Hi Jonas, I'd like us to make our own six-axis painting robot arm, carrying four spray guns. Our buyers build spray booths and painting lines. They fit the arm into their own machines and connect their own paint supply, so it has to arrive as a complete unit. They spray water-borne paint in booths that aren't hazardous zones, but there is overspray everywhere, so it needs IP54.

Reach is 1,450 mm from the turning axis to the wrist centre. Payload is 6 kg, guns and bracket included, on an ISO 9409-1-40-4-M6 tool flange. The three main axes should do 150, 160 and 170°/s, and the wrist axes 320, 400 and 460°/s. It should come back to a point within 0.2 mm. Every builder puts it on a different side of the conveyor, so it must be able to face any direction. Their floors have four M16 anchors on an 800 × 460 mm rectangle. Whatever goes between floor and arm may lift it by 100 mm at most, because parts pass low. Everything on those anchors, guns included, must stay under 350 kg. The control cabinet with the drives stands outside the booth and is a separate job. After a power cut the arm must still know its position, and someone must be able to free a trapped person with the cabinet dead.

We expect 300 a year and I'd like to build it for about €9,000, without cabinet and guns. We're a machining and assembly shop. There's no money for steel moulds or dies at this volume, and the fitters have hand tools and one hoist.

The designer's answer:

**What the brief comes down to**

Reach and payload set the main load: the whole arm held out level. I allow 20 kg for the lower arm, 25 for the elbow with its motors, 6 for the forearm, 9 for the wrist and 6 for the load. At 0.32, 0.68, 0.95, 1.2 and 1.55 m from the shoulder they make about 480 N m. The other case is a runaway into an end stop at full speed.

**1. Links that add up to 1,450 mm**

The shoulder stands 150 mm out from axis 1, and the lower arm is 640 mm long. The wrist lies 640 mm ahead of axis 3 and 160 mm above it, which is 660 mm away. 150 + 640 + 660 = 1,450 mm. The 160 mm offset is needed because motor 3 lies across the elbow on its own axis. A forearm level with axis 3 would run its drive shafts through that motor.

**2. A lower arm on one side**

A forked lower arm needs a second bearing at each end, bored in line with the first. The reducers of axes 2 and 3 have main bearings of their own. The 46 kg beyond the lower arm hangs 100 mm to the side of them, which is only 45 N m. Axis 1 tilts them far more: up to 14,000 × 0.119 = 1,670 N m at its end stop. One casting on one side saves cost, but the moment ratings of reducers 2 and 3 must be checked against that before release.

**3. Wrist motors in the elbow**

A 200 W motor weighs 1.15 kg. Two of them at the wrist would weigh over a third of the payload, and their wires would cross axis 4. Instead they sit in the elbow and drive two concentric shafts by belts.

- The inner shaft is 8 mm thick and turns at 3,830 rpm at full speed of axis 6. Over its free span of 556 mm it would whirl near 3,100 rpm, so a bronze guide holds it midway.
- In the wrist, mitre gears turn both drives sideways. Spur gears carry axis 5 forward on one side, and a belt carries axis 6 on the other.
- The 50:1 strain wave gears come last, so play in belts and gears is divided by 50 at the tool.

**4. Drive for each axis**

| Axis | Needed | Rated | Motor and ratio |
|---|---|---|---|
| 1 | 420 N m to reach full speed in 0.4 s (64 kg m²) | 500 | 1.5 kW, 130:1 |
| 2 | 480 N m | 550 | 1.5 kW, 141:1 |
| 3 | about 130 N m | 230 | 750 W, 126:1 |
| 4 | about 15 N m | 39 | 400 W, 70:1 |
| 5 | 6 × 9.81 × 0.248 = 14.6 N m, plus under 1 for the wrist | 16 | 200 W, 60:1 |
| 6 | 6 × 9.81 × 0.026 = 1.5 N m, with the guns 26 mm off its axis | 5.4 | 200 W, 60:1 |

The reducers of axes 1 to 3 are rated at 980, 600 and 245 N m. Brake 2 holds 8 × 141 = 1,128 N m. Axes 1 and 2 share a motor type, as do 5 and 6.

**5. Facing any direction**

A fixed stop block and a dog of this size would end axis 1 at ±154°. So the dog pushes a slider along an arc slot to 28° past its middle, where a polyurethane buffer begins to stop the axis at ±182°. The stretched arm brings ½ × 64 × 2.62² = 220 J. I estimate 14 kN on the buffer, to be tested. Axes 2 and 3 stop on polyurethane blocks, at an estimated 33 and 12 kN.

**6. Iron low down, aluminium further out**

Base and frame are grey iron, since their weight loads no motor against gravity. The lower arm is ductile iron with 7 mm walls; the peak torque of 1,500 N m bends it to roughly 30 MPa, and ductile iron yields above 200. Twelve M10 screws hold it to the reducer. At 25 kN each they grip 12 × 25,000 × 0.15 × 0.048 = 2,160 N m. Elbow, nose and wrist housing are A356, because each kilogram there costs axis 2 torque. The short forearm tube is ductile iron.

**7. A floor frame for the given anchors**

A 25 mm plate over the whole 900 × 520 mm would weigh 92 kg. Two rails of 60 mm box tube, two cross members and a 400 mm square plate weigh about 50 kg and lift the arm 85 mm. A crash on the axis 2 stop gives 33 kN × 0.131 m = 4.3 kN m. Across the 460 mm that pulls 9.4 kN on one side. The anchor nearer to the arm takes most of it, up to 7 kN.

**8. Wires inside and outside, hoses outside**

- Three trunks rise through a 39 mm tube in the middle of axis 1 and twist there. Motor 1 stands behind the axis to leave that room.
- Motors 2 and 3 sit on their axes, so the harness passes those joints in 42 mm conduit. Hollow reducers would need an extra gear pair at each.
- Twelve paint and air hoses are tied along the outside, where the booth builder can change them.

**9. Power cuts and trapped people**

Every motor has a resolver and a brake. A board in the base counts revolutions on a battery. Six guarded buttons release the brakes one by one, from a 24 V supply that no stop switches off or from any 24 V source on a service socket. Either source also powers the board, so no brake opens uncounted. Once released, axes 2 and 3 sink under the arm's weight, so it must be propped or slung first; the manual has to say so.

A booth may have no 24 V source at hand when the cabinet is dead, so every arm ships with a lead-acid battery pack of 24 V and 7 Ah. Buttons and board draw up to 2 + 0.3 = 2.3 A, which is 2.3 Ah in an hour; the pack gives over 4 Ah at that rate. Its lead fits the service socket and has a 4 A fuse. A charger just outside the booth keeps it full.

**Making, at 300 a year**

- Sand casting: 15 patterns, with draft and 3 mm of stock on the main machined faces. It needs no steel dies.
- Reducer seats and motor pilots of axes 2 and 3 are bored in line.
- Milling from plate or bar: motor plate, gear plate, saddles, stop parts.
- Turning: hubs, bushes, pulleys, tool flange, cable tube, gun post.
- Gears: hobbed, case-hardened, ground.
- Sheet steel: cut, and bent once where needed. Floor frame: sawn, cut and welded.
- Gaskets: cut from 1.5 mm rubber.
- Bought: motors, reducers, bearings, seals, belts, mitre gears, connectors, guns, the 24 V pack with its lead and charger.

**Assembly and service**

1. Screw reducer 1 and the stop dog into the frame, join the base from below, and add the cable tube.
2. Bolt this unit to the floor frame. Fit motor 1, then reducer 2 and its motor.
3. Add the dampers and the lower arm, then the elbow with reducer and motor 3.
4. Add the nose with axis 4, then the forearm tube.
5. Slide in the wrist with its long shafts. Four M6 screws hold it. Then add the axis 6 gear and the tool flange.
6. Fit the wrist motors and belts from the rear of the elbow.
7. Draw in the harness, fill with grease, close the covers, and add guns and hoses.

Motors 1 to 3 come out from under their own covers; motor 4 comes out with the nose. The connector plate draws out 130 mm, still wired, for a battery change. Slider and buffers are changed through a window in the base.

**Check against the brief**

- Reach 1,450 mm: met.
- Payload 6 kg: not shown yet. Held centred at the gun bar, it takes about 15.5 of 16 N m on axis 5, without the pull of the hoses, which is to be tested. If that takes up the rest, the gun post must be shorter or reducer 5 larger. A load that hangs further out must be lighter.
- Speeds: met. Motor 2 turns at 3,760 of 5,000 rpm, motor 6 at about 4,750 of 6,000 with all wrist axes moving.
- Repeatability 0.2 mm: to be tested.
- Facing any direction: met by the bare arm, ±180°. Missed with the paint hoses on, because the controller must keep axes 1 and 6 within the hoses' slack. Before the first arm is sold, the hoses need a longer loop round the base, enough for half a turn of axis 1 each way; its length and guidance have to be worked out, and it will take floor space beside the arm.
- Anchors: the 18 mm holes fit, at 800 × 460 mm. Whether the floors hold 7 kN on one anchor must be asked of the booth builders. Tool flange: met, four M6 on a 40 mm circle. Its 50 mm pilot is turned to the standard's h8, because the general ±0.3 mm could leave a bracket loose or keep it from going on. Lift: met, 85 mm.
- Mass under 350 kg: met, 303 kg.
- IP54: to be tested. V-rings, lip seals and gaskets close the joints.
- Position after a power cut: provided for, to be tested.
- Release with a dead cabinet: provided for, to be tested. The pack feeds buttons and board for over an hour. The booth builder must hang it on its charger just outside the booth, and the manual says so. Pack and charger add to the cost.
- €9,000: not costed. Sand castings, the one-sided arm, outside conduits, shared motors and catalogue reducers serve it. Prices for all parts have to be gathered and added up.
- Hand tools and one hoist: open. The weight of the joined base and frame and the force to press in the bearings have to be worked out.

The model doesn't yet have the longer hose loop, nor the 24 V pack with its lead and charger. Until it does, the arm isn't a complete unit.

Trade-offs I accept: the outside conduit limits axis 3 to −150°, a stop block of axis 2 or 3 is renewed after a full-speed blow, and the arm has no explosion protection.

design.py (build123d, millimetres) builds the pieces and their assembly, and ends with product, the parts list, where each made piece names the folder of its shop programs. Its other words: bodies: what moves as one, the first standing still; joins: how the copies of a body hold; joints: a tree, each at 0 in the pose drawn; stops: copies that meet at the end of a range; couples: gears, screws, belts and cables; followers: pushed along until they touch; cables: drawn only; order: each copy with the way it comes from, and how far; show: about six seconds of the product at work; stands: false if it is held, hung or bolted down; mounted: what a wall, door or bench holds; pushed: stays until it is moved on; yearly: how many are made in a year; spec: the ratings, loads, sizes and flows of such a product; drives: what moves each axis; tools: tool points with their payload; tolerances: datums, sizes and fits that matter, by piece. Part 1 of 5:

FILE: design.py
"""Six-axis painting robot arm: 1,450 mm reach, 6 kg payload, four spray guns, on a low floor frame."""

import math
from bisect import bisect
from functools import cache
from itertools import accumulate
from typing import NamedTuple

from build123d import *


# ---------------------------------------------------------------- axes
SHOULDER_OUT, SHOULDER_UP = 150, 430
LOWER_ARM = 640
ELBOW_UP, FOREARM = 160, 640
FLANGE_OUT = 100

# ---------------------------------------------------------------- shop standards
DRAFT = 1.5
STOCK = 3  # on cast faces that are machined
LEAD_IN = 0.5
TIGHT, SNUG = 0.02, 0.01  # a seat grips a bearing's outer ring by so much; the smallest bearings by less
BOND = 0.03  # play in a seat that is bonded with retaining compound
V_RING_SEAT, HUB_GAP = 6, 3
KEY_OUT, KEYWAY_OUT = {2: 0.8, 4: 1.5, 5: 2}, {2: 1, 4: 1.8, 5: 2.3}  # DIN 6885, by the key's width
GASKET, GASKET_GAP = 1.5, 1.2  # as cut, and as squeezed
PITCH = {3: 0.5, 4: 0.7, 5: 0.8, 6: 1, 8: 1.25, 10: 1.5, 12: 1.75, 16: 2}
CLEARANCE = {3: 3.4, 4: 4.5, 5: 5.5, 6: 6.6, 8: 9, 10: 11, 12: 13.5, 16: 18}
HEAD = {3: 5.5, 4: 7, 5: 8.5, 6: 10, 8: 13, 10: 16, 12: 18, 16: 24}  # ISO 4762
HEX_KEY = {3: 2.5, 4: 3, 5: 4, 6: 5, 8: 6, 10: 8, 12: 10, 16: 14}
COUNTERBORE = {4: 8, 5: 10, 6: 11, 8: 15, 10: 18, 12: 20, 16: 34}
DRILL_POINT, JIG_DRILL_POINT = 140, 118
GLAND_THREAD, GLAND_PITCH = 32, 1.5
PLUG_THREAD, PLUG_PITCH = 10, 1
UP, DOWN, AHEAD, BACK, NEAR, FAR = (0, 0, 1), (0, 0, -1), (1, 0, 0), (-1, 0, 0), (0, -1, 0), (0, 1, 0)


# ---------------------------------------------------------------- sketches and features
def facing(origin, normal, x=None):
    """A face of a piece: its normal points out of the metal."""
    return Plane(origin, x_dir=x or (FAR if abs(normal[0]) == 1 else AHEAD), z_dir=normal)


def top(z, x=0, y=0):
    return facing((x, y, z), UP)


def under(z, x=0, y=0):
    return facing((x, y, z), DOWN)


def xyz(v):
    return [round(c, 3) for c in v]


def polar(r, angle):
    return r * math.cos(math.radians(angle)), r * math.sin(math.radians(angle))


def circle_of(d, count, first=0):
    return [polar(d / 2, first + 360 * k / count) for k in range(count)]


def both(*spots):
    """The spots and their mirror images across x = 0."""
    return [(side * x, y) for x, y in spots for side in (1, -1)]


def oblong(x0, x1, y0, y1, r=0):
    return [(x0, y0, r), (x1, y0, r), (x1, y1, r), (x0, y1, r)]


def centred(size, at=(0, 0), r=0):
    return oblong(at[0] - size[0] / 2, at[0] + size[0] / 2, at[1] - size[1] / 2, at[1] + size[1] / 2, r)


def turns(corners):
    """Each corner (x, y), (x, y, radius) or (x, y, -chamfer) as (way in, middle of its arc or None, way out)."""
    out = []
    for before, here, after in zip(corners[-1:] + corners[:-1], corners, corners[1:] + corners[:1]):
        p, r = Vector(*here[:2]), here[2] if len(here) > 2 else 0
        a, b = ((Vector(*q[:2]) - p).normalized() for q in (before, after))
        half = math.radians(a.get_angle(b)) / 2
        run = r / math.tan(half) if r > 0 else -r
        out.append((p + a * run, p + (a + b).normalized() * (r / math.sin(half) - r) if r > 0 else None, p + b * run))
    return out


def outline(corners, at=Plane.XY):
    """A sketch from its corners."""
    edges, run = [], turns(corners)
    for (a, middle, b), (onward, _, _) in zip(run, run[1:] + run[:1]):
        if middle is not None:
            edges.append(Edge.make_three_point_arc(a, middle, b))
        edges += [Edge.make_line(p, q) for p, q in ((a if middle is None else b, b), (b, onward)) if (p - q).length > 1e-6]
    face = Face(Wire(edges))
    return at * (face if face.normal_at().Z > 0 else -face)


def section(corners):
    """The half section (radius, z) of a round piece."""
    return outline(corners, Plane.XZ)


def turned(corners, at=Plane.XY):
    return at * Solid.revolve(section(corners), 360, Axis.Z)


def rod(d, z0, z1, at=Plane.XY):
    return at * Solid.make_cylinder(d / 2, z1 - z0, top(z0))


def prism(corners, z0, z1, at=Plane.XY):
    return at * Solid.extrude(outline(corners, top(z0)), (0, 0, z1 - z0))


def stump(d, z0, z1, at=Plane.XY, edge=2, draft=DRAFT + 1):
    """A cast boss or scallop that narrows from z0 to its rounded end at z1."""
    return turned([(0, z0), (d / 2, z0), (d / 2 - abs(z1 - z0) * math.tan(math.radians(draft)), z1, edge), (0, z1)], at)


def slab(corners, at, low, high, edge=0, draft=DRAFT):
    """A cast body: its outline lies on the parting, and is drawn to both sides with draft and rounded edges."""
    sides = []
    for depth in (d for d in (low, high) if d):
        face = outline(corners)
        side = Solid.extrude_taper(face if depth > 0 else -face, (0, 0, depth), draft) if draft else Solid.extrude(face, (0, 0, depth))
        r = edge[depth > 0] if isinstance(edge, tuple) else edge
        sides.append(side.fillet(r, side.faces().sort_by(Axis.Z)[-(depth > 0)].edges()) if r else side)
    return at * joined(*sides)


def joined(first, *more):
    return (first.fuse(*more) if more else first).solid()


def blended(a, b, r):
    """Two cast bodies with a fillet where they meet."""
    whole = joined(a, b)
    return whole.fillet(r, new_edges(a, b, combined=whole)).solid()


def ruled(*sketches):
    return Solid.make_loft([s.outer_wire() for s in sketches], ruled=True)


def oval(x, half, low, high, full):
    """A section across X that is widest at z = 0 and leans in from there; full: 2 an ellipse, 6 nearly square."""
    edges = []
    for reach in (high, low):
        lean, steps = math.tan(math.radians(DRAFT)) * abs(reach), [k * math.pi / 400 for k in range(401)]
        rise = [math.sin(t) ** (2 / full) if 0 < k < 400 else 0 for k, t in enumerate(steps)]
        fine = [Vector(x, (half - lean * r) * math.copysign(abs(math.cos(t)) ** (2 / full), math.cos(t)), reach * r) for t, r in zip(steps, rise)]
        run = [0, *accumulate((b - a).length for a, b in zip(fine, fine[1:]))]
        spots = [(bisect(run, s := run[-1] * k / 24) - 1, s) for k in range(1, 24)]
        points = [fine[0], *(fine[i] + (fine[i + 1] - fine[i]) * ((s - run[i]) / (run[i + 1] - run[i])) for i, s in spots), fine[-1]]
        ways = [Vector(0, -lean, way * reach).normalized() * (run[-1] / 24) for way in (1, -1)]
        edges.append(Edge.make_spline(points, ways, parameters=list(range(25)), scale=False))
    return Wire(edges)


def flowing(rows, at, count=18):
    """A smooth body through rows (x, half width, low, high, fullness), lofted at even steps."""
    rates = [[(v - u) / (b[0] - a[0]) for u, v in zip(a, b)] for a, b in zip(rows, rows[1:])]
    slopes = [rates[0], *([2 * p * q / (p + q) if p * q > 0 else 0 for p, q in zip(a, b)] for a, b in zip(rates, rates[1:])), rates[-1]]
    wires = []
    for i in range(count):
        x = rows[0][0] + (rows[-1][0] - rows[0][0]) * i / (count - 1)
        k = min(bisect([r[0] for r in rows], x), len(rows) - 1) - 1
        h = rows[k + 1][0] - rows[k][0]
        t = (x - rows[k][0]) / h
        wires.append(oval(*((1 + 2 * t) * (1 - t) ** 2 * a + t * (1 - t) ** 2 * h * p + t * t * (3 - 2 * t) * b + t * t * (t - 1) * h * q for a, b, p, q in zip(rows[k], rows[k + 1], slopes[k], slopes[k + 1]))))
    return at * Solid.make_loft(wires)


class Holes(NamedTuple):
    """Like holes in one face: drilled, tapped, reamed, flat (a counterbore or pocket), bored (a seat with a lead-in) or a slot between two spots."""
    kind: str
    face: Plane
    spots: list
    d: float
    depth: float
    through: float = 0  # of a tapped or reamed hole: the wall that its drill passes
    pitch: float = 0
    above: float = 0  # metal that stands above the face
    chip_room: float = 1.5  # under a blind reamed hole
    point: float = DRILL_POINT

    @property
    def core(self):
        return round(self.d - self.pitch + 0.01, 1) if self.kind == "tapped" else round(self.d - 0.2, 1)

    @property
    def drilled_to(self):
        return self.through or self.depth + (3.5 * self.pitch if self.kind == "tapped" else self.chip_room)

    def places(self, lift=0, at=Location()):
        return [at * self.face.location * Pos(x, y, lift) for x, y in self.spots]

    def threads(self):
        return [{"male": False, "d": self.d, "pitch": self.pitch, "from": xyz(a.position), "to": xyz(b.position)} for a, b in zip(self.places(), self.places(-self.depth))]


CENTRE = [(0, 0)]


def drilled(face, spots, d, depth, above=0):
    return Holes("drilled", face, spots, d, depth, above=above)


def clear(face, spots, m, depth, above=0):
    return drilled(face, spots, CLEARANCE[m], depth, above)


def tapped(face, spots, m, depth, through=0, pitch=0, above=0):
    return Holes("tapped", face, spots, m, depth, through, pitch or PITCH[m], above)


def reamed(face, spots, d, depth, through=0, above=0):
    return Holes("reamed", face, spots, d, depth, through, above=above)


def sunk(face, spots, d, depth, above=0):
    return Holes("flat", face, spots, d, depth, above=above)


def bored(face, d, depth, spots=CENTRE, above=0):
    return Holes("bored", face, spots, d, depth, above=above)


def zero_hole(origin, normal, x=None):
    """One of a pair across a joint: a two-pin gauge enters both when the axis stands at zero"""
    return reamed(facing(origin, normal, x), CENTRE, 4, 4, above=1)._replace(chip_room=0, point=JIG_DRILL_POINT)


def locating(face, spots, d, depth, through=0):
    """For two dowels: a reamed hole, and a short slot that points at it."""
    (x, y), (u, v) = spots
    stretch = d / 8 / math.dist(*spots)
    return reamed(face, spots[:1], d, depth, through), Holes("slot", face, [(u + k * stretch * (u - x), v + k * stretch * (v - y)) for k in (-1, 1)], d, depth, through)


def gate_flat(face, middle, length, depth):
    """The flat that is milled where a casting's gate stood."""
    out = Vector(*middle).normalized()
    ends = [Vector(*middle) + out * 10 + out.cross(Vector(UP)) * side * length / 2 for side in (1, -1)]
    return Holes("slot", face, [(p.X, p.Y) for p in ends], 20, depth)


def cut(*patterns):
    """Cuts patterns of holes in the piece that is being built."""
    for h in patterns:
        if h.kind == "slot":
            slot = Face(Wire([Edge.make_line(*h.spots)]).offset_2d(h.d / 2))
            add(h.face * Solid.extrude(slot, (0, 0, -h.depth)), mode=Mode.SUBTRACT)
            continue
        r, side = h.d / 2, [(h.d / 2, h.above), (h.d / 2, -h.depth)]
        if h.kind == "bored":
            side = [*([(r + LEAD_IN, h.above)] if h.above else []), (r + LEAD_IN, 0), (r, -LEAD_IN), (r, -h.depth)]
        if h.kind in ("tapped", "reamed") and h.drilled_to > h.depth:
            side += [(h.core / 2, -h.depth), (h.core / 2, -h.drilled_to)]
        point = h.core / 2 / math.tan(math.radians(h.point / 2)) if h.kind in ("tapped", "reamed") and not h.through else 0
        tool = turned([(0, h.above), *side, (0, side[-1][1] - point)])
        add([tool.moved(place) for place in h.places()], mode=Mode.SUBTRACT)


def remove(*bodies):
    for body in bodies:
        add(body, mode=Mode.SUBTRACT)


def tooth(module, teeth, backlash):
    """Radii from root to tip of an involute tooth of 20 degrees, each with the half angle that the tooth takes there."""
    pressure, pitch = math.radians(20), module * teeth / 2
    base, root, tip = pitch * math.cos(pressure), pitch - 1.25 * module, pitch + module
    involute = lambda a: math.tan(a) - a
    half = lambda r: (math.pi * module / 2 - backlash) / (2 * pitch) + involute(pressure) - involute(math.acos(min(base / r, 1)))
    start = max(root, base)
    return [(r, math.degrees(half(r))) for r in (root, start, (start + tip) / 2, tip)]


def toothed(module, teeth, z):
    """The sketch of a spur gear with a tooth on +x."""
    flank, edges = tooth(module, teeth, BACKLASH * module), []
    for k in range(teeth):
        turn = 360 * k / teeth
        rise, fall = ([Vector(*polar(r, turn + side * a), z) for r, a in flank] for side in (-1, 1))
        edges += [Edge.make_three_point_arc(*rise[1:]), Edge.make_three_point_arc(rise[3], (*polar(flank[3][0], turn), z), fall[3]), Edge.make_three_point_arc(*fall[:0:-1])]
        edges += [Edge.make_line(*p[:2]) for p in (rise, fall) if flank[1][0] > flank[0][0]]
        edges.append(Edge.make_line(fall[0], (*polar(flank[0][0], turn + 360 / teeth - flank[0][1]), z)))
    return Face(Wire(edges))


BACKLASH = 0.06  # of the module, on each gear


def gasket(rim, opening, screws):
    with BuildPart() as sheet:
        extrude(rim, GASKET)
        extrude(opening, GASKET, mode=Mode.SUBTRACT)
        cut(clear(top(GASKET), screws.spots, screws.d, GASKET))
    return sheet.part


def disc(d):
    return Face(Wire.make_circle(d / 2))


def sector(r0, r1, half, round_end=False):
    """A piece of a ring, so many degrees to each side of +x."""
    inner, outer = (Edge.make_three_point_arc(*(polar(r, a) for a in (-half, 0, half))) for r in (r0, r1))
    end = Edge.make_tangent_arc(outer @ 1, outer % 1, inner @ 1) if round_end else Edge.make_line(outer @ 1, inner @ 1)
    return Face(Wire([Edge.make_line(inner @ 0, outer @ 0), outer, end, inner]))


def stepped(face, v_ring, outside):
    """What is cut off a barrel's end to leave its face and the V-ring's step."""
    return turned([(0, 0), (v_ring / 2 - LEAD_IN, 0), (v_ring / 2, -LEAD_IN), (v_ring / 2, -V_RING_SEAT), (outside / 2, -V_RING_SEAT), (outside / 2, 10), (0, 10)], face)


def notched(opening, screws, land=3):
    """A gasket's opening, with a land left round each screw."""
    return opening.cut(*(Pos(x, y) * disc(CLEARANCE[screws.d] + 2 * land) for x, y in screws.spots)).faces().sort_by(SortBy.AREA)[-1]


# ---------------------------------------------------------------- servomotors with brake and resolver
class Motor(NamedTuple):
    """The flange lies on z = 0, the shaft points to +z, the plugs stand on +y."""
    name: str
    size: float
    corner: float
    pilot: float
    pcd: float
    screw: int
    flange: float
    stator: float
    brake: float
    length: float
    shaft: float
    shaft_out: float
    key: float
    grams: tuple  # stator, rotor, brake, resolver

    @property
    def spots(self):
        return circle_of(self.pcd, 4, 45)

    @property
    def shaft_end(self):
        return tapped(top(self.shaft_out), CENTRE, 5, 13) if self.shaft > 14 else None


BIG_MOTOR = Motor("AC servomotor 1.5 kW, 4.8 N m, 5,000 rpm, with 8 N m brake and resolver", 100, 130, 95, 115, 8, 12, 114, 158, 180, 16, 45, 5, (4300, 1500, 1300, 400))
ELBOW_MOTOR = Motor("AC servomotor 750 W, 2.4 N m, 5,000 rpm, with 3.8 N m brake and resolver", 80, 104, 70, 90, 6, 8, 84, 118, 138, 16, 35, 5, (1700, 700, 550, 150))
ROLL_MOTOR = Motor("AC servomotor 400 W, 1.27 N m, 6,000 rpm, with 1.6 N m brake and resolver", 60, 80, 50, 70, 4, 7, 68, 98, 116, 14, 30, 5, (850, 300, 300, 100))
WRIST_MOTOR = Motor("AC servomotor 200 W, 0.64 N m, 6,000 rpm, with 1.6 N m brake and resolver", 60, 80, 50, 70, 5, 7, 52, 82, 100, 11, 30, 4, (550, 200, 300, 100))
MOTOR_PILOT, MOTOR_PLUG, PLUG_APART = 3, (14, 11, 22), 10
RUNNING = 0.05  # between the parts of a bought unit
WRIST_MOTOR_HOLES = tapped(top(0), WRIST_MOTOR.spots, WRIST_MOTOR.screw, WRIST_MOTOR.flange, WRIST_MOTOR.flange)


def motor_outline(m, z):
    """The square body, notched at its corners for the screws."""
    a, b = m.size / 2, math.floor(m.pcd / 2 / math.sqrt(2) - HEAD[m.screw] / 2 - 0.5)
    quarter = [(a, b, 1.5), (b, b, 3), (b, a, 1.5)]
    return outline([(x * c - y * s, x * s + y * c, r) for c, s in ((1, 0), (0, 1), (-1, 0), (0, -1)) for x, y, r in quarter], top(z))


def make_motor_stator(m):
    with BuildPart() as stator:
        with BuildSketch():
            Rectangle(m.size, m.size)
            Circle(m.corner / 2, mode=Mode.INTERSECT)
        extrude(amount=-m.flange)
        extrude(motor_outline(m, -m.stator), m.stator - m.flange)
        revolve(section([(0, 0), (m.pilot / 2, 0), (m.pilot / 2, MOTOR_PILOT, -LEAD_IN), (0, MOTOR_PILOT)]), Axis.Z)
        remove(rod(m.size / 2 + 1, 6 - m.stator, -m.flange - 4), rod(m.shaft + 2 * RUNNING, -m.stator, MOTOR_PILOT))
        cut(WRIST_MOTOR_HOLES if m is WRIST_MOTOR else clear(top(0), m.spots, m.screw, m.flange))
    return stator.part


def make_motor_rotor(m):
    with BuildPart() as rotor:
        revolve(section([(0, 5 - m.length), (m.shaft / 2, 5 - m.length), (m.shaft / 2, m.shaft_out, -LEAD_IN), (0, m.shaft_out)]), Axis.Z)
        add(rod(m.size / 2, 6 + RUNNING - m.stator, -m.flange - 4 - RUNNING))  # magnets
        add(rod(m.size * 0.7, -m.stator - 9, -m.stator - 5))  # brake disc
        add(prism(oblong(0, m.shaft / 2 + KEY_OUT[m.key], -m.key / 2, m.key / 2), 10, m.shaft_out - 2))
        if m.shaft_end:
            cut(m.shaft_end)
    return rotor.part


def make_motor_brake(m):
    wide, high, long = MOTOR_PLUG
    with BuildPart() as brake:
        extrude(motor_outline(m, -m.brake), m.brake - m.stator)
        remove(rod(m.size * 0.7 + 2, -m.stator - 9.2, -m.stator - 4.8), rod(m.shaft + 1, -m.brake, -m.stator))
        for x in (PLUG_APART, -PLUG_APART):  # keyed plugs: power and brake, resolver
            add(prism(oblong(x - wide / 2, x + wide / 2, m.size / 2 - 2, m.size / 2 + high, 2), 2 - m.brake, 2 + long - m.brake))
    return brake.part


def make_motor_resolver(m):
    with BuildPart() as resolver:
        revolve(section([(0, -m.length), (m.size * 0.4, -m.length, 4), (m.size * 0.42, -m.brake), (0, -m.brake)]), Axis.Z)
        remove(rod(m.shaft + 1, 3 - m.length, -m.brake))
    return resolver.part


# ---------------------------------------------------------------- reducers
class Reducer(NamedTuple):
    """The input end lies on z = 0, the output face on z = length."""
    name: str
    body: float
    flange: float
    rear: float
    front: float
    length: float
    pcd: float
    count: int
    screw: int
    output: float
    output_pcd: float
    output_count: int
    output_screw: int
    thread: float
    bore: float
    grams: tuple  # case, output, input

    @property
    def spots(self):
        return circle_of(self.pcd, self.count, 180 / self.count)

    @property
    def output_spots(self):
        return circle_of(self.output_pcd, self.output_count, 180 / self.output_count)

    @property
    def o_ring(self):
        return self.body - 2 * O_GROOVE[1], O_RING

    @property
    def output_holes(self):
        return tapped(top(self.length), self.output_spots, self.output_screw, self.thread, self.thread)


REDUCER_1 = Reducer("hollow cycloidal reducer size 100, 36.75:1, 980 N m, with main bearings", 199, 250, 22, 47, 72, 233, 12, 10, 176, 140, 8, 12, 22, 80, (8500, 10300, 1400))
REDUCER_2 = Reducer("cycloidal reducer size 60, 141:1, 600 N m, with main bearings", 151, 183, 22, 42, 70, 168, 12, 8, 125, 96, 12, 10, 18, 32, (3900, 5000, 280))
REDUCER_3 = Reducer("cycloidal reducer size 25, 126:1, 245 N m, with main bearings", 113, 133, 14, 34, 62, 123, 12, 5, 94, 70, 8, 8, 16, 30, (1500, 2300, 200))
REDUCER_4 = Reducer("hollow strain wave gear size 25, 50:1, with cross roller bearing", 90, 110, 2, 10, 36, 101, 8, 4, 76, 56, 8, 5, 10, 21, (750, 450, 250))
REDUCER_5 = Reducer("strain wave gear size 17, 50:1, with cross roller bearing", 62, 79, 4, 10, 29, 71, 6, 4, 54, 30, 6, 4, 7, 0, (300, 180, 70))
REDUCER_6 = Reducer("strain wave gear size 14, 50:1, with cross roller bearing", 48, 73, 16, 22, 42, 64, 6, 4, 40, 15, 4, 5, 11, 0, (280, 120, 50))
OUTPUT_PROUD, INPUT_SHORT = 6, 12
SPIGOT_PLAY = 0.04  # the mean play of a cycloidal reducer's h7 spigots in their H7 pilots
O_RING, O_GROOVE, O_RING_AT = 2, (2.7, 1.6), 8
INPUT_SPIGOT, INPUT_BORE, INPUT_PROUD = 60, 50, 6
WHEEL_1_SPOTS = circle_of(70, 6)
INPUT_1_HOLES = tapped(under(-INPUT_PROUD), WHEEL_1_SPOTS, 5, 11, 11)
WAVE_4_SHAFT, WAVE_4_OUT, WAVE_4_KEY = 30, 19, 5
HUB_SPIGOT, FLANGE_STEM, OUTPUT_RECESS = 40, 32, 3
SMALL_SHAFT, SMALL_KEY, KEY_LONG = 8, 2, 10
DOG_DOWEL, DOG_DOWEL_R, PIVOT_DOWEL, PIVOT_DOWEL_IN = (10, 24), 114, (8, 14), 6  # in the pin hole of reducer 1's flange, and in the centre hole of reducer 5's output


def make_reducer_case(r):
    cycloidal, end = "cycloidal" in r.name, r.length - OUTPUT_PROUD
    spigot = (r.body - SPIGOT_PLAY * cycloidal) / 2
    with BuildPart() as case:
        revolve(section([(r.output / 2 + RUNNING, 0), (spigot, 0, -LEAD_IN), (spigot, r.rear), (r.flange / 2, r.rear), (r.flange / 2, r.front), (r.body / 2, r.front), (r.body / 2, end, -LEAD_IN), (r.output / 2 + RUNNING, end)]), Axis.Z)
        if cycloidal:
            revolve(section(oblong(r.body / 2 - O_GROOVE[1], r.body / 2, O_RING_AT - O_GROOVE[0] / 2, O_RING_AT + O_GROOVE[0] / 2)), Axis.Z, mode=Mode.SUBTRACT)
        else:  # the cover that carries the wave generator's bearing
            revolve(section(oblong((WAVE_4_SHAFT if r.bore else SMALL_SHAFT) / 2 + RUNNING, r.output / 2 + 1, 0, 4)), Axis.Z)
        cut(clear(top(r.front), r.spots, r.screw, r.front - r.rear))
        if r is REDUCER_1:
            cut(drilled(top(r.front), [(-DOG_DOWEL_R, 0)], DOG_DOWEL[0], r.front - r.rear))
    return case.part


def make_reducer_carrier(r):
    spigot = (r.output - SPIGOT_PLAY) / 2
    with BuildPart() as carrier:
        revolve(section([(r.bore / 2 + RUNNING, 0), (spigot, 0), (spigot, r.length, -LEAD_IN), (r.bore / 2 + RUNNING, r.length)]), Axis.Z)
        if r is REDUCER_1:  # the seat of the centre gear's bearing
            remove(rod(r.bore + 10 + 2 * RUNNING, 10 - RUNNING, 20 + RUNNING))
        cut(r.output_holes)
    return carrier.part


def make_centre_gear():
    """The hollow input of the axis 1 reducer."""
    r = REDUCER_1
    with BuildPart() as gear:
        revolve(section([(INPUT_BORE / 2, -INPUT_PROUD - 5), (INPUT_SPIGOT / 2, -INPUT_PROUD - 5, -LEAD_IN), (INPUT_SPIGOT / 2, -INPUT_PROUD), (r.bore / 2, -INPUT_PROUD), (r.bore / 2, 40), (INPUT_BORE / 2, 40)]), Axis.Z)
        revolve(section(oblong(r.bore / 2, r.bore / 2 + 5, 10, 20)), Axis.Z)
        cut(INPUT_1_HOLES)
    return gear.part


def keyway(bore, key, z0, z1):
    return prism(oblong(0, bore / 2 + KEYWAY_OUT[key], -key / 2, key / 2), z0, z1)


def make_input_gear(r, m, motor_at):
    """The reducer's input gear, keyed on the motor's shaft."""
    start, floor = 8 - motor_at, m.shaft_out - motor_at
    with BuildPart() as gear:
        revolve(section([(0, start), (r.bore / 2, start), (r.bore / 2, floor + 5), (10, floor + 5), (10, r.length - INPUT_SHORT), (0, r.length - INPUT_SHORT)]), Axis.Z)
        remove(rod(m.shaft, start, floor), keyway(m.shaft, m.key, start, floor))
        cut(clear(top(r.length - INPUT_SHORT), CENTRE, 5, r.length))
    return gear.part


def make_flexspline(r):
    floor = r.length - r.thread - 2
    with BuildPart() as cup:
        revolve(section([(r.bore / 2, floor), (r.output / 2 - 1, floor), (r.output / 2 - 1, 4 + RUNNING), (r.output / 2, 4 + RUNNING), (r.output / 2, r.length, -LEAD_IN), (r.bore / 2, r.length)]), Axis.Z)
        cut(r.output_holes)
        if r is REDUCER_5:
            cut(sunk(top(r.length), CENTRE, PIVOT_DOWEL[0], PIVOT_DOWEL_IN + 1))
        else:
            cut(bored(top(r.length), HUB_SPIGOT if r.bore else FLANGE_STEM, OUTPUT_RECESS))
    return cup.part


def make_wave_generator(r, out):
    shaft, key = (WAVE_4_SHAFT / 2, WAVE_4_KEY) if r.bore else (SMALL_SHAFT / 2, SMALL_KEY)
    with BuildPart() as wave:
        revolve(section([(r.bore / 2, -out), (shaft, -out, -LEAD_IN), (shaft, 4 + RUNNING), (r.output / 2 - 1 - RUNNING, 4 + RUNNING), (r.output / 2 - 1 - RUNNING, 14), (r.bore / 2, 14)]), Axis.Z)
        add(prism(oblong(shaft - 2, shaft + KEY_OUT[key], -key / 2, key / 2), 1 - out, -2))
    return wave.part


# ---------------------------------------------------------------- standard parts
BEARINGS = {"608": (8, 22, 7), "688": (8, 16, 5), "6802": (15, 24, 5), "6902": (15, 28, 7), "6808": (40, 52, 7), "6816": (80, 100, 10)}
GLAND_OUT, GLAND_IN, GLAND_BORE, CONDUIT = 18, 10, 26, 42
PLUG_LENGTH = 8
MITRE_MODULE, MITRE_TEETH, MITRE_FACE, MITRE_BACK, MITRE_SCREW_AT = 1.5, 24, 7, 29, 24.5


@cache
def make_screw(m, length):
    with BuildPart() as screw:
        revolve(section([(0, -length), (m / 2, -length, -min(0.6, 0.12 * m)), (m / 2, 0), (HEAD[m] / 2, 0), (HEAD[m] / 2, m, -m / 10), (0, m)]), Axis.Z)
        with BuildSketch(top(m)):
            RegularPolygon(HEX_KEY[m] / 2, 6, major_radius=False)
        extrude(amount=-0.55 * m, mode=Mode.SUBTRACT)
    return screw.part


@cache
def make_set_screw(m, length):
    with BuildPart() as screw:
        revolve(section([(0, -length), (m / 2, -length, -0.12 * m), (m / 2, 0), (0, 0)]), Axis.Z)
        with BuildSketch():
            RegularPolygon(m / 4, 6, major_radius=False)
        extrude(amount=-0.39 * length, mode=Mode.SUBTRACT)
    return screw.part


def make_ring(bore, outside, thick):
    with BuildPart() as ring:
        revolve(section(oblong(bore / 2, outside / 2, 0, thick)), Axis.Z)
    return ring.part


def make_nut(m, across, thick):
    with BuildPart() as nut:
        with BuildSketch():
            RegularPolygon(across / 2, 6, major_radius=False)
            Circle(m / 2, mode=Mode.SUBTRACT)
        extrude(amount=thick)
    return nut.part


def make_dowel(d, length):
    with BuildPart() as dowel:
        revolve(section([(0, 0), (d / 2, 0, -d / 10), (d / 2, length, -d / 10), (0, length)]), Axis.Z)
    return dowel.part


def make_key():
    with BuildPart() as key:
        with BuildSketch():
            SlotOverall(KEY_LONG, SMALL_KEY)
        extrude(amount=SMALL_KEY)
    return key.part


def key_seat(d, z):
    """On +x of a shaft."""
    return Holes("slot", facing((d / 2, 0, z), AHEAD, UP), both(((KEY_LONG - SMALL_KEY) / 2, 0)), SMALL_KEY, SMALL_KEY - KEY_OUT[SMALL_KEY])


def race(size):
    bore, outside, _ = BEARINGS[size]
    return bore + 0.32 * (outside - bore)


def make_inner_ring(size):
    return make_ring(BEARINGS[size][0], race(size), BEARINGS[size][2])


def make_outer_ring(size):
    (bore, outside, wide), r = BEARINGS[size], race(size) / 2 + RUNNING / 2
    land = outside / 2 - 0.12 * (outside - bore)
    with BuildPart() as ring:
        revolve(section([(r, 0.3), (land, 0.3), (land, 0), (outside / 2, 0), (outside / 2, wide), (land, wide), (land, wide - 0.3), (r, wide - 0.3)]), Axis.Z)
    return ring.part


def make_lip_seal(shaft, outside, wide):
    a, b = shaft / 2, outside / 2
    with BuildPart() as seal:
        revolve(section([(b, 0), (b, wide), (a + 1, wide), (a - 0.15, 2.5), (a + 1.5, 1.5), (a + 2.2, wide - 1.5), (b - 1.5, wide - 1.5), (b - 1.5, 0)]), Axis.Z)
    return seal.part


def make_v_ring(shaft, high, seat, gap):
    """Its bore is under size, and is stretched onto the seat."""
    a, free = shaft / 2, shaft / 2 - 1.5
    with BuildPart() as ring:
        revolve(section([(free, 0), (a + high, 0), (a + high, seat - 1), (a + 4, seat - 0.5), (a + high + 1, seat + gap - 1), (a + high, seat + gap + 0.2), (a + 1, seat), (free, seat)]), Axis.Z)
    return ring.part


def make_o_ring(bore, cord):
    with BuildPart() as ring:
        Torus((bore + cord) / 2, cord / 2)
    return ring.part


def make_end_cap(d):
    with BuildPart() as cap:
        revolve(section([(0, 0), (d / 2, 0, 1), (d / 2, -7), (d / 2 - 2, -7), (d / 2 - 2, -2), (0, -2)]), Axis.Z)
    return cap.part


def make_oil_plug():
    with BuildPart() as plug:
        revolve(section([(0, -PLUG_LENGTH), (PLUG_THREAD / 2, -PLUG_LENGTH, -0.6), (PLUG_THREAD / 2, 0), (7, 0), (7, 3, -0.5), (0, 3)]), Axis.Z)
        with BuildSketch(top(3)):
            RegularPolygon(2.5, 6, major_radius=False)
        extrude(amount=-5, mode=Mode.SUBTRACT)
    return plug.part


def make_gland():
    with BuildPart() as gland:
        revolve(section([(0, -GLAND_IN), (GLAND_THREAD / 2, -GLAND_IN, -0.8), (GLAND_THREAD / 2, 0), (25, 0), (25, 4), (24, 4), (24, GLAND_OUT, 2), (0, GLAND_OUT)]), Axis.Z)
        with BuildSketch(top(4)):
            RegularPolygon(24.3, 12, major_radius=False)
        extrude(amount=7)
        remove(rod(GLAND_BORE, -GLAND_IN, GLAND_OUT), rod(CONDUIT, 4, GLAND_OUT))
    return gland.part


def mitre_hole(bore):
    hub = bore / 2 + 5 + 2 * (bore == SMALL_SHAFT)
    return tapped(facing((0, hub, MITRE_SCREW_AT), FAR), CENTRE, 3, hub - bore / 2 + 1, hub - bore / 2 + 1)


def make_mitre_gear(bore):
    """The apex of its cones is the origin, its hub lies on +z, and a tooth on +x."""
    cone, hub, slant = MITRE_MODULE * MITRE_TEETH / math.sqrt(2), mitre_hole(bore).face.origin.Y, math.sqrt(0.5)
    near, root, tip = 1 - MITRE_FACE / cone, -1.6 * MITRE_MODULE, MITRE_MODULE
    spot = lambda high, f: (f * (cone + high) * slant, f * (cone - high) * slant)
    flank = [polar(r, 180 / (MITRE_TEETH * math.sqrt(2)) - a) for r, a in tooth(MITRE_MODULE, MITRE_TEETH * math.sqrt(2), 0.1 * MITRE_MODULE)]
    side = [*flank[::2], Vector(*flank[3]) * 2 - Vector(*flank[2])]
    gap = [(r - cone, way * y) for way in (1, -1) for r, y, *_ in side[::way]]
    tool = Solid.make_loft([Wire.make_polygon([(spot(h, f)[0], y * f, spot(h, f)[1]) for h, y in gap]) for f in (near - 0.1, 1.04)], ruled=True)
    with BuildPart() as gear:
        revolve(section([(bore / 2, spot(root, near)[1]), spot(root, near), spot(tip, near), spot(tip, 1), spot(root, 1), (hub, spot(root, 1)[1]), (hub, MITRE_BACK - 0.5), (bore / 2 + 1.8, MITRE_BACK - 0.5), (bore / 2 + 1.8, MITRE_BACK), (bore / 2, MITRE_BACK)]), Axis.Z)
        add([tool.rotate(Axis.Z, (k + 0.5) * 360 / MITRE_TEETH) for k in range(MITRE_TEETH)], mode=Mode.SUBTRACT)
        remove(keyway(bore, SMALL_KEY, 0, MITRE_BACK))
        cut(mitre_hole(bore))
    return gear.part


# ---------------------------------------------------------------- floor frame
RAIL, RAIL_WALL, RAIL_RADIUS, RAIL_FROM, RAIL_TO = 60, 4, 6, -250, 650
BED, BED_THICK = 400, 25
BOLT_SQUARE = 320
FOOT_PAD, FOOT_THICK, FOOT_HOLE, CROSS_AT = 70, 15, 18, (RAIL_FROM + 50, RAIL_TO - 50)
STAND = RAIL + BED_THICK
BOLT_SPOTS = both((BOLT_SQUARE / 2, BOLT_SQUARE / 2), (BOLT_SQUARE / 2, -BOLT_SQUARE / 2))
BASE_DOWEL_SPOTS = [(0, 150), (0, -150)]
BED_BOLT_HOLES = tapped(top(BED_THICK), BOLT_SPOTS, 16, BED_THICK, BED_THICK)
BED_DOWEL_HOLES = reamed(top(BED_THICK), BASE_DOWEL_SPOTS, 12, 12)._replace(chip_room=0)  # blind, so that the dowels can't drop through
RAIL_LENGTH, CROSS_LENGTH = RAIL_TO - RAIL_FROM, BOLT_SQUARE - RAIL


def make_box_tube(length):
    with BuildPart() as tube:
        with BuildSketch(Plane.YZ):
            RectangleRounded(RAIL, RAIL, RAIL_RADIUS)
            RectangleRounded(RAIL - 2 * RAIL_WALL, RAIL - 2 * RAIL_WALL, RAIL_RADIUS - RAIL_WALL, mode=Mode.SUBTRACT)
        extrude(amount=length)
    return tube.part


def make_rail():
    return make_box_tube(RAIL_LENGTH)


def make_cross_member():
    return make_box_tube(CROSS_LENGTH)


def make_anchor_foot():
    with BuildPart() as foot:
        extrude(outline([(-FOOT_PAD / 2, 0), (FOOT_PAD / 2, 0), (FOOT_PAD / 2, FOOT_PAD, 15), (-FOOT_PAD / 2, FOOT_PAD, 15)]), FOOT_THICK)
        cut(drilled(top(FOOT_THICK), [(0, 40)], FOOT_HOLE, FOOT_THICK))
    return foot.part


def make_bed_plate():
    with BuildPart() as plate:
        with BuildSketch():
            RectangleRounded(BED, BED, 30)
        extrude(amount=BED_THICK)
        cut(BED_BOLT_HOLES, BED_DOWEL_HOLES)
    return plate.part


# ---------------------------------------------------------------- trunks and their saddles
POWER_TRUNK, FEEDBACK_TRUNK, BASE_FEEDBACK_TRUNK = 14, 10, 12
SADDLE_HIGH, SADDLE_WIDE, GRIP = 18, 16, 0.92  # a saddle squeezes each trunk to this share


class Saddle(NamedTuple):
    """It holds a feedback trunk and so many power trunks side by side."""
    long: float
    feedback: float
    power: int
    spread: float = 0  # room for each squeezed trunk to widen

    @property
    def half(self):
        return (self.feedback + self.spread + self.power * (POWER_TRUNK + self.spread)) / 2

    @property
    def lanes(self):
        first = self.feedback + self.spread
        return [first / 2 - self.half, *(first + (k + 0.5) * (POWER_TRUNK + self.spread) - self.half for k in range(self.power))]

    @property
    def slots(self):
        return [(oblong(at - (d + self.spread) / 2, self.half, -SADDLE_WIDE, SADDLE_WIDE), round(GRIP * d, 1)) for d, at in zip((self.feedback, POWER_TRUNK), self.lanes)]

    @property
    def holes(self):
        return clear(top(SADDLE_HIGH), both((self.long / 2 - 4.5, 0)), 4, SADDLE_HIGH)


ARM_SADDLE, TRUNK_SADDLE = Saddle(41, FEEDBACK_TRUNK, 1), Saddle(64, BASE_FEEDBACK_TRUNK, 2, 2)


def make_saddle(s):
    with BuildPart() as saddle:
        with BuildSketch():
            Rectangle(s.long, SADDLE_WIDE)
        extrude(amount=SADDLE_HIGH)
        for corners, depth in s.slots:
            extrude(outline(corners), depth, mode=Mode.SUBTRACT)
        cut(s.holes)
    return saddle.part


def make_cable_saddle():
    return make_saddle(ARM_SADDLE)


def make_trunk_saddle():
    return make_saddle(TRUNK_SADDLE)


# ---------------------------------------------------------------- base
BASE_FOOT, FOOT_HIGH, BASE_PARTING = 380, 24, 19
COLUMN, COLUMN_HIGH, COLUMN_INSIDE, CELLAR = 310, 182, 276, 236
BOX_REAR, BOX_HALF, BOX_TOP, BOX_WALL = -272, 78, 180, 13
BOX_INNER_END = COLUMN_INSIDE / 2 + BOX_WALL + 2
RIB_Y, RIB_THICK = 105, 16
DECK_UNDER, DECK_SEAT, DECK_TOP = 78, 108, 113
CARRIER_SCREW_SEAT, HAUNCH = 81, (84, 36)  # the haunch backs the track: its radius under the deck, and its height at the wall
TUBE_D, TUBE_BORE, TUBE_FLANGE, TUBE_FLANGE_THICK, TUBE_TOP = 45, 39, 72, 6, 238
DECK_RING, DECK_GROOVE = (97, 2.5), (3.3, 1.9)  # bore and cord, width and depth: it seals the reducer's output face
TUBE_RING, TUBE_GROOVE = (42.6, 1.5), (12, 14)  # it seals the cable tube in the deck
TUNNEL = oblong(-50, 50, 31, DECK_UNDER - 4, 10)
V_RING_1, V_RING_1_STEP = 290, 12
TRACK_R, TRACK_WIDE, TRACK_NECK, TRACK_FLOOR, TRACK_LIP = 119, 36, 20, 81, 6  # the T-slot of the axis 1 stop
DOG_HALF, SLIDER_HALF, HORN_HALF, BUFFER_ARC, STOP_1_AT = 22, 11, 4, 37, 182  # degrees
SLIDER_RUN = STOP_1_AT - 180 + DOG_HALF + HORN_HALF
TRACK_HALF = SLIDER_RUN + SLIDER_HALF + BUFFER_ARC
TRACK_ENTRY = sunk(top(DECK_TOP), [(TRACK_R - 3, 0)], TRACK_WIDE + 2, DECK_TOP - TRACK_FLOOR, above=4)  # lets the slot's cutter in
STOP_WINDOW, STOP_WINDOW_DEEP, STOP_PAD_HALF, STOP_PAD_TOP, STOP_PAD_OUT = (114, 43), 37, 69, 146, 160  # slider and buffers are seen and changed through it, with the arm in place
STOP_FACE = facing((STOP_PAD_OUT, 0, TRACK_FLOOR + STOP_WINDOW[1] / 2), AHEAD)
STOP_PAD_FACED = centred((2 * STOP_PAD_HALF + 30, 100), (0, 5), 10)
STOP_COVER_HOLES = tapped(STOP_FACE, both((42, 29.5), (42, -29.5)), 5, 12)
DRAIN_Y, DRAIN_Z = 37, 95
BOX_MIDDLE = (BASE_PARTING + BOX_TOP) / 2
BOX_FACE = facing((BOX_REAR, 0, BOX_MIDDLE), BACK, NEAR)
BOX_OPENING = oblong(-63, 63, -67, 67, 12)
BASE_COVER_HOLES = tapped(BOX_FACE, both((69, 0), (66, 72), (66, -72)), 5, 12)
BASE_BOLT_SEATS = sunk(top(FOOT_HIGH), BOLT_SPOTS, COUNTERBORE[16], 2, above=1)
BASE_BOLT_HOLES = clear(under(0), BOLT_SPOTS, 16, FOOT_HIGH)
BASE_DOWEL_HOLES = locating(under(0), BASE_DOWEL_SPOTS, 12, 13)
BASE_PILOT = bored(top(DECK_TOP), REDUCER_1.output, DECK_TOP - DECK_SEAT)
CARRIER_SEATS = sunk(under(DECK_UNDER), REDUCER_1.output_spots, COUNTERBORE[12], CARRIER_SCREW_SEAT - DECK_UNDER)
CARRIER_HOLES = clear(under(CARRIER_SCREW_SEAT), REDUCER_1.output_spots, 12, DECK_SEAT - CARRIER_SCREW_SEAT)
TUBE_SEAT = sunk(under(DECK_UNDER), CENTRE, TUBE_FLANGE + 4, CARRIER_SCREW_SEAT - DECK_UNDER)
TUBE_PILOT = bored(under(CARRIER_SCREW_SEAT), TUBE_D, DECK_SEAT - CARRIER_SCREW_SEAT)
TUBE_SCREW_HOLES = tapped(under(CARRIER_SCREW_SEAT), circle_of(60, 3), 5, 12)
TOOLING_HOLES = drilled(top(DECK_TOP), circle_of(REDUCER_1.output_pcd, 4, 45), 9, DECK_TOP - DECK_UNDER)  # hold the casting for its first cut
BASE_GATE_FLAT = gate_flat(under(0), (0, 1 - BASE_FOOT / 2), 100, FOOT_HIGH + 1)
BOTTOM_D, BOTTOM_THICK = 272, 2
BOTTOM_SEAT = sunk(under(0), CENTRE, BOTTOM_D + 2, 8)
BOTTOM_HOLES = tapped(under(BOTTOM_SEAT.depth), circle_of(256, 8, 22.5), 4, 9)
BASE_EARTH_SEAT = sunk(facing((-BOX_INNER_END, 0, BOX_MIDDLE), BACK, NEAR), CENTRE, 14, 2, above=1)  # kept bare of paint
BASE_EARTH_HOLE = tapped(BASE_EARTH_SEAT.face.offset(-BASE_EARTH_SEAT.depth), CENTRE, 4, 9)
DRAIN_WELL = sunk(top(DECK_SEAT), [(0, DRAIN_Y)], 10, DECK_SEAT - DRAIN_Z + 6)  # old grease leaves reducer 1 at its lowest point
DRAIN_SEAT = sunk(facing((0, COLUMN / 2 + 1, DRAIN_Z), FAR), CENTRE, 18, 12, above=1)
DRAIN_HOLE = tapped(DRAIN_SEAT.face.offset(-DRAIN_SEAT.depth), CENTRE, PLUG_THREAD, 10, COLUMN / 2 - 1 - DRAIN_SEAT.depth - DRAIN_Y, PLUG_PITCH)
BASE_ZERO = zero_hole((0, COLUMN / 2 - 0.5, COLUMN_HIGH - 14), FAR)


def connector_box(x0, x1):
    """The length of the box between x0 and x1."""
    box = slab(oblong(BOX_REAR - 35, -100, -BOX_HALF, BOX_HALF), top(BASE_PARTING), 0, BOX_TOP - BASE_PARTING, 7, 1)
    return (box & prism(oblong(x0, x1, -BASE_FOOT, BASE_FOOT), 0, COLUMN_HIGH)).solid()


@cache
def base_skin():
    half, r, parting = BASE_FOOT / 2, COLUMN / 2, top(BASE_PARTING)
    foot = slab(oblong(-half, half, -half, half, 36), parting, -BASE_PARTING - STOCK, FOOT_HIGH - BASE_PARTING, (0, 4))
    column = turned([(0, BASE_PARTING), (r + 16, BASE_PARTING), (r + 16, FOOT_HIGH), (r + 2, FOOT_HIGH, 12), (r - 1, COLUMN_HIGH, 4), (0, COLUMN_HIGH)])
    ribs = [ruled(outline(oblong(60, half - 6, y - RIB_THICK / 2, y + RIB_THICK / 2, 6), top(FOOT_HIGH - 2)), outline(oblong(62, 104, y - 5, y + 5, 4), top(126))) for y in (RIB_Y, -RIB_Y)]
    pad = slab(oblong(100, STOP_PAD_OUT + 2 * STOCK, -STOP_PAD_HALF - 3, STOP_PAD_HALF + 3, 7), parting, 0, STOP_PAD_TOP - BASE_PARTING, 3)
    return joined(blended(blended(blended(joined(foot, column), pad, 5), ribs[0], 4), ribs[1], 4), connector_box(BOX_REAR - STOCK, 0))


@cache
def base_rooms():
    """Under the deck with the tunnel and the connector box, and above the deck round the reducer."""
    cellar = turned([(0, -STOCK), (CELLAR / 2 + 2, -STOCK), (CELLAR / 2, HAUNCH[1], 10), (HAUNCH[0], DECK_UNDER, 6), (0, DECK_UNDER)])
    box = prism(BOX_OPENING, BOX_REAR + 125, STOCK, BOX_FACE).cut(rod(2 * BOX_INNER_END, 0, BOX_TOP)).solid()
    tunnel = prism(TUNNEL, -170, -60, Plane.YZ)
    well = turned([(0, DECK_TOP), (COLUMN_INSIDE / 2, DECK_TOP, 5), (COLUMN_INSIDE / 2 + 2, COLUMN_HIGH + 1), (0, COLUMN_HIGH + 1)])
    return joined(cellar, tunnel, box), well


def make_base():
    with BuildPart() as base:
        add(base_skin())
        remove(*base_rooms())
        remove(prism(oblong(-300, 300, -300, 300), -10, 0), prism(oblong(-100, 100, -100, 100), 0, 10, BOX_FACE))
        remove(stepped(top(COLUMN_HIGH), V_RING_1, V_RING_1 + 2 * V_RING_1_STEP), prism(STOP_PAD_FACED, 0, 10, STOP_FACE), prism(centred(STOP_WINDOW, r=6), -STOP_WINDOW_DEEP, 0, STOP_FACE))
        for wide, roof in ((TRACK_NECK, DECK_TOP), (TRACK_WIDE, DECK_TOP - TRACK_LIP)):
            with BuildSketch(top(TRACK_FLOOR)):
                SlotArc(Edge.make_three_point_arc(*(polar(TRACK_R, a) for a in (-TRACK_HALF, 0, TRACK_HALF))), wide)
            extrude(amount=roof - TRACK_FLOOR, dir=UP, mode=Mode.SUBTRACT)
        cut(TRACK_ENTRY, STOP_COVER_HOLES, DRAIN_WELL, DRAIN_SEAT, DRAIN_HOLE, BASE_ZERO)
        revolve(section(centred((DECK_GROOVE[0], 2 * DECK_GROOVE[1]), (sum(DECK_RING) / 2, DECK_SEAT))), Axis.Z, mode=Mode.SUBTRACT)
        cut(BASE_EARTH_SEAT, BASE_EARTH_HOLE, BASE_PILOT, BASE_BOLT_SEATS, BASE_BOLT_HOLES, *BASE_DOWEL_HOLES, CARRIER_SEATS, CARRIER_HOLES, TUBE_SEAT, TUBE_PILOT, TUBE_SCREW_HOLES, BASE_COVER_HOLES, BOTTOM_SEAT, BOTTOM_HOLES, TOOLING_HOLES, BASE_GATE_FLAT)
    return base.part


def make_bottom_cover():
    with BuildPart() as cover:
        extrude(disc(BOTTOM_D), BOTTOM_THICK)
        cut(clear(top(BOTTOM_THICK), BOTTOM_HOLES.spots, 4, BOTTOM_THICK))
    return cover.part


def make_bottom_gasket():
    return gasket(disc(BOTTOM_D), disc(CELLAR + 6), BOTTOM_HOLES)


TUBE_LENGTH = TUBE_TOP - CARRIER_SCREW_SEAT
CABLE_TUBE_OUTSIDE = [(TUBE_FLANGE / 2, -TUBE_FLANGE_THICK, -LEAD_IN), (TUBE_FLANGE / 2, 0, -LEAD_IN), (TUBE_D / 2 - 0.02, 0), (TUBE_D / 2 - 0.02, TUBE_LENGTH, -1)]
CABLE_TUBE_INSIDE = [(TUBE_BORE / 2, -TUBE_FLANGE_THICK, -2), (TUBE_BORE / 2, TUBE_LENGTH, -1)]
TUBE_FLANGE_HOLES = clear(under(-TUBE_FLANGE_THICK), TUBE_SCREW_HOLES.spots, 5, TUBE_FLANGE_THICK)


def make_cable_tube():
    with BuildPart() as tube:
        revolve(section(CABLE_TUBE_OUTSIDE + CABLE_TUBE_INSIDE[::-1]), Axis.Z)
        revolve(section(oblong(TUBE_RING[0] / 2, TUBE_D / 2, *TUBE_GROOVE)), Axis.Z, mode=Mode.SUBTRACT)
        cut(TUBE_FLANGE_HOLES)
    return tube.part


# A dog on the turning case of reducer 1 pushes a slider along its track and onto a buffer, so that the axis stops just past half a turn each way
# The buffer is polyurethane of 55 Shore D, 63 cm3, shut in the slot. The stretched arm brings 221 J at full speed: 3.5 J/cm3, 27 mm of stroke and 14 kN.
DOG_WIDE, DOG_THICK, DOG_SEAT, BUFFER_WIDE, BUFFER_THICK = 26, 18, 8, TRACK_WIDE - 1, 20
SLIDER_PLAY, SLIDER_FOOT, SLIDER_WEB, SLIDER_HORN = 0.6, 25, 33.5, 41  # heights; the dog reaches over the web, and holds it down
DOG_OUTLINE = sector((REDUCER_1.pcd - DOG_WIDE) / 2, (REDUCER_1.pcd + DOG_WIDE) / 2, DOG_HALF)
DOG_SPOTS = [REDUCER_1.spots[0], REDUCER_1.spots[-1]]
DOG_HOLES = sunk(top(DOG_THICK), DOG_SPOTS, COUNTERBORE[10], DOG_THICK - DOG_SEAT), clear(top(DOG_SEAT), DOG_SPOTS, 10, DOG_SEAT)
DOG_DOWEL_HOLE = reamed(under(0), [(DOG_DOWEL_R, 0)], DOG_DOWEL[0], DOG_DOWEL[1] / 2)._replace(chip_room=0.5)
STOP_COVER, STOP_COVER_THICK = centred((130, 74), r=8), 8
STOP_PLUG = centred((STOP_WINDOW[0] - 2, STOP_WINDOW[1] - 2), r=6)
STOP_PLUG_ARC = facing((0, 0, -STOP_PAD_OUT - GASKET_GAP), FAR), TRACK_R + TRACK_WIDE / 2 + 0.5  # its end is the track's outer wall
STOP_PLUG_LONG = STOP_WINDOW_DEEP - 3
STOP_COVER_CLEAR = clear(top(STOP_COVER_THICK), STOP_COVER_HOLES.spots, 5, STOP_COVER_THICK)


def on_track(wide, half, round_end=False):
    return sector(TRACK_R - wide / 2, TRACK_R + wide / 2, half, round_end)


def make_stop_dog():
    with BuildPart() as dog:
        extrude(DOG_OUTLINE, DOG_THICK, dir=UP)
        cut(*DOG_HOLES, DOG_DOWEL_HOLE)
    return dog.part


def slider_tiers():
    """Foot, web and horn: each outline with its height."""
    foot = on_track(TRACK_WIDE - SLIDER_PLAY, SLIDER_HALF)
    return (foot.fillet_2d(3, foot.vertices()), SLIDER_FOOT), (on_track(TRACK_NECK - SLIDER_PLAY, SLIDER_HALF), SLIDER_WEB), (on_track(TRACK_NECK - SLIDER_PLAY, HORN_HALF), SLIDER_HORN)


def make_stop_slider():
    with BuildPart() as slider:
        for tier, high in slider_tiers():
            extrude(tier, high, dir=UP)
    return slider.part


def make_stop_buffer():
    with BuildPart() as buffer:
        extrude(on_track(BUFFER_WIDE, BUFFER_ARC / 2, True), BUFFER_THICK, dir=UP)
    return buffer.part

def make_stop_cover():
    axis, r = STOP_PLUG_ARC
    with BuildPart() as cover:
        extrude(outline(STOP_COVER), STOP_COVER_THICK)
        extrude(outline(STOP_PLUG), -STOP_PLUG_LONG)
        remove(rod(2 * r, -STOP_WINDOW[1], STOP_WINDOW[1], axis))
        cut(STOP_COVER_CLEAR)
    return cover.part


def make_stop_gasket():
    return gasket(outline(STOP_COVER), outline(centred(STOP_WINDOW, r=6)), STOP_COVER_HOLES)


# ---------------------------------------------------------------- connector plate and what it carries
PANEL, PANEL_OUTLINE = 4, oblong(-76, 76, -80, 80, 8)
SOCKET_AT, SOCKET, SOCKET_CUT, SOCKET_SPOTS = [(-33, -20), (33, -20)], (43, 93), (35, 65), both((16, 41.5), (16, -41.5))  # size 10 B heavy-duty housings
SOCKET_FLANGE, SOCKET_OUT, SOCKET_IN, SOCKET_INSERT, PLUG_OUT = 4, 26, 22, (26, 52), 78
SOCKET_LEVERS = 57  # over the locking levers and their pins
BUTTONS_AT, BUTTONS, BUTTONS_CUT, BUTTONS_SPOTS, BUTTON_GUARD = (15, 53), (94, 26), (70, 20), both((41, 0)), 9
SERVICE_HOLE, SERVICE_IN = tapped(top(PANEL), [(-50, BUTTONS_AT[1])], 12, PANEL, PANEL, 1), 10  # clear of the locking levers
SHELF, SHELF_Y, SHELF_HALF, SHELF_DEEP, SHELF_BAND = 2, 32, 60, 98, 7
TONGUE_HALF, TONGUE_LONG = 14, 42  # shelf and tray each have a tongue on two studs between the sockets
TRAY_Y, TRAY_HALF, TRAY_FLARE, TRAY_DEEP, TRAY_SADDLE = -56, 36, (80, 100), 126, 116  # the tray carries the trunks' saddle
PLATE_TRAVEL = 130  # the saddle comes out with the connector plate, and the loop in the cellar follows it so far
SHELF_SPOTS, TRAY_STUD_SPOTS = [(0, SHELF_Y - up) for up in (12, 35)], [(0, TRAY_Y + up) for up in (12, 35)]
TRAY_SPOTS = [(x, TRAY_SADDLE + y) for x, y in TRUNK_SADDLE.holes.spots]
TRAY_SIDE = [(TONGUE_HALF, TRAY_FLARE[0]), (TRAY_HALF, TRAY_FLARE[1]), (TRAY_HALF, TRAY_DEEP, 4)]
PANEL_TAPS = tapped(top(PANEL), [(x + u, y + v) for x, y in SOCKET_AT for u, v in SOCKET_SPOTS] + [(BUTTONS_AT[0] + u, BUTTONS_AT[1] + v) for u, v in BUTTONS_SPOTS], 4, PANEL, PANEL)
PANEL_STUD_HOLES = drilled(top(PANEL), SHELF_SPOTS + TRAY_STUD_SPOTS, 4, PANEL)
BOARD, BOARD_THICK, BOARD_AT, BOARD_SPOTS, STANDOFF = (104, 72), 1.6, 56, both((47, 31), (47, -31)), 8
BOARD_PLUGS = [(28, 29), (-5, 28), (-34, 29), (46, 17)]  # controller, resolvers, battery, service supply
BATTERY, BATTERY_AT, BATTERY_SPOTS = (54, 32, 18), 70, both((32, 0))
EARTH_AT = (-44, 42)
CLINCH_SHANK, STANDOFF_SHANK = 5.4, 4.2


def make_base_cover():
    with BuildPart() as cover:
        extrude(outline(PANEL_OUTLINE), PANEL)
        for size, at in [(SOCKET_CUT, at) for at in SOCKET_AT] + [(BUTTONS_CUT, BUTTONS_AT)]:
            extrude(outline(centred(size, at, 3)), PANEL, mode=Mode.SUBTRACT)
        cut(clear(top(PANEL), BASE_COVER_HOLES.spots, 5, PANEL), PANEL_STUD_HOLES, PANEL_TAPS, SERVICE_HOLE)
    return cover.part


def make_base_gasket():
    return gasket(outline(PANEL_OUTLINE), outline(oblong(-63, 63, -67, 67, 12)), BASE_COVER_HOLES)


def panel_gasket(size, opening, spots):
    return gasket(outline(centred(size, r=4)), outline(centred(opening, r=3)), PANEL_TAPS._replace(spots=spots))


def make_socket_gasket():
    return panel_gasket(SOCKET, SOCKET_CUT, SOCKET_SPOTS)


def make_button_gasket():
    return panel_gasket(BUTTONS, BUTTONS_CUT, BUTTONS_SPOTS)


def mirrored(side):
    """An outline from its +x side."""
    return side + [(-x, *rest) for x, *rest in side[::-1]]


def make_board_plate():
    """The shelf lies on z = 0 and runs along +y from its tongue, which hangs down."""
    t = SHELF
    with BuildPart() as plate:
        extrude(outline([(0, t, 2 * t), (0, -TONGUE_LONG), (t, -TONGUE_LONG), (t, 0, t), (SHELF_DEEP, 0), (SHELF_DEEP, t)], Plane.YZ), SHELF_HALF, both=True)
        remove(*(prism(oblong(side * TONGUE_HALF, side * SHELF_HALF, 0, t), -TONGUE_LONG, -SHELF_BAND) for side in (1, -1)))
        cut(clear(facing((0, 0, -SHELF_Y), NEAR), SHELF_SPOTS, 4, t), drilled(top(t, y=BOARD_AT), BOARD_SPOTS, STANDOFF_SHANK, t))
        cut(drilled(top(t, y=BATTERY_AT), BATTERY_SPOTS, CLINCH_SHANK, t), drilled(top(t), [EARTH_AT], 5, t))
    return plate.part


def make_saddle_tray():
    """It lies under z = 0 and runs along +y from its tongue, which stands up."""
    t = SHELF
    with BuildPart() as tray:
        extrude(outline([(0, -t, 2 * t), (TRAY_FLARE[0], -t), (TRAY_FLARE[0], 0), (t, 0, t), (t, TONGUE_LONG), (0, TONGUE_LONG)], Plane.YZ), TONGUE_HALF, both=True)
        extrude(outline(mirrored(TRAY_SIDE)), -t)
        cut(clear(facing((0, 0, -TRAY_Y), NEAR), TRAY_STUD_SPOTS, 4, t), drilled(top(0), TRAY_SPOTS, CLINCH_SHANK, t))
    return tray.part


def make_measurement_board():
    with BuildPart() as board:
        extrude(outline(centred(BOARD, r=2)), BOARD_THICK)
        cut(drilled(top(BOARD_THICK), BOARD_SPOTS, 3.2, BOARD_THICK))
    return board.part


def make_clinch_nut():
    with BuildPart() as nut:
        revolve(section([(2, -0.9), (CLINCH_SHANK / 2, -0.9), (CLINCH_SHANK / 2, 0), (3.95, 0), (3.95, 2), (2, 2)]), Axis.Z)
    return nut.part


def make_stud(m, length):
    with BuildPart() as stud:
        revolve(section([(0, 0), (m / 2, 0), (m / 2, length, -0.12 * m), (0, length)]), Axis.Z)
    return stud.part


def make_socket():
    with BuildPart() as socket:
        extrude(outline(centred(SOCKET, r=4)), SOCKET_FLANGE)
        extrude(outline(centred((SOCKET[0] - 2, SOCKET_CUT[1] + 6), r=5)), SOCKET_OUT)
        extrude(outline(centred((SOCKET_CUT[0] - 2, SOCKET_CUT[1] - 2), r=3)), -SOCKET_IN)
        extrude(outline(centred(SOCKET_INSERT, r=2), top(SOCKET_OUT)), -14, mode=Mode.SUBTRACT)
        for turn in (0, 180):  # a locking lever at each end
            at, half, end = Rot(0, 0, turn), SOCKET_LEVERS / 2 - 2, SOCKET_CUT[1] / 2 + 5
            arm = [(12, 9, 3), (24, 9, 3), (end, 34), (end, 44), (16, 36, 3)]
            add([at * prism(arm, x, x + 2, Plane.YZ) for x in (-half, half - 2)])
            add(at * prism(oblong(-half, half, end - 2, end), 34, 44))
            add([at * rod(6, x, x + 9, Plane.YZ.shift_origin((0, 19, 15))) for x in (-half - 2, half - 7)])
        cut(clear(top(SOCKET_FLANGE), SOCKET_SPOTS, 4, SOCKET_FLANGE))
    return socket.part


def make_plug():
    with BuildPart() as plug:
        loft([outline(centred((SOCKET[0] - 2, SOCKET_CUT[1] + 6), r=5), top(SOCKET_OUT)), outline(centred((SOCKET[0] - 3, 56), r=10), top(PLUG_OUT - 12))], ruled=True)
        extrude(outline(centred(SOCKET_INSERT, r=2), top(SOCKET_OUT)), -13)
        add(rod(39, PLUG_OUT - 12, PLUG_OUT))
    return plug.part
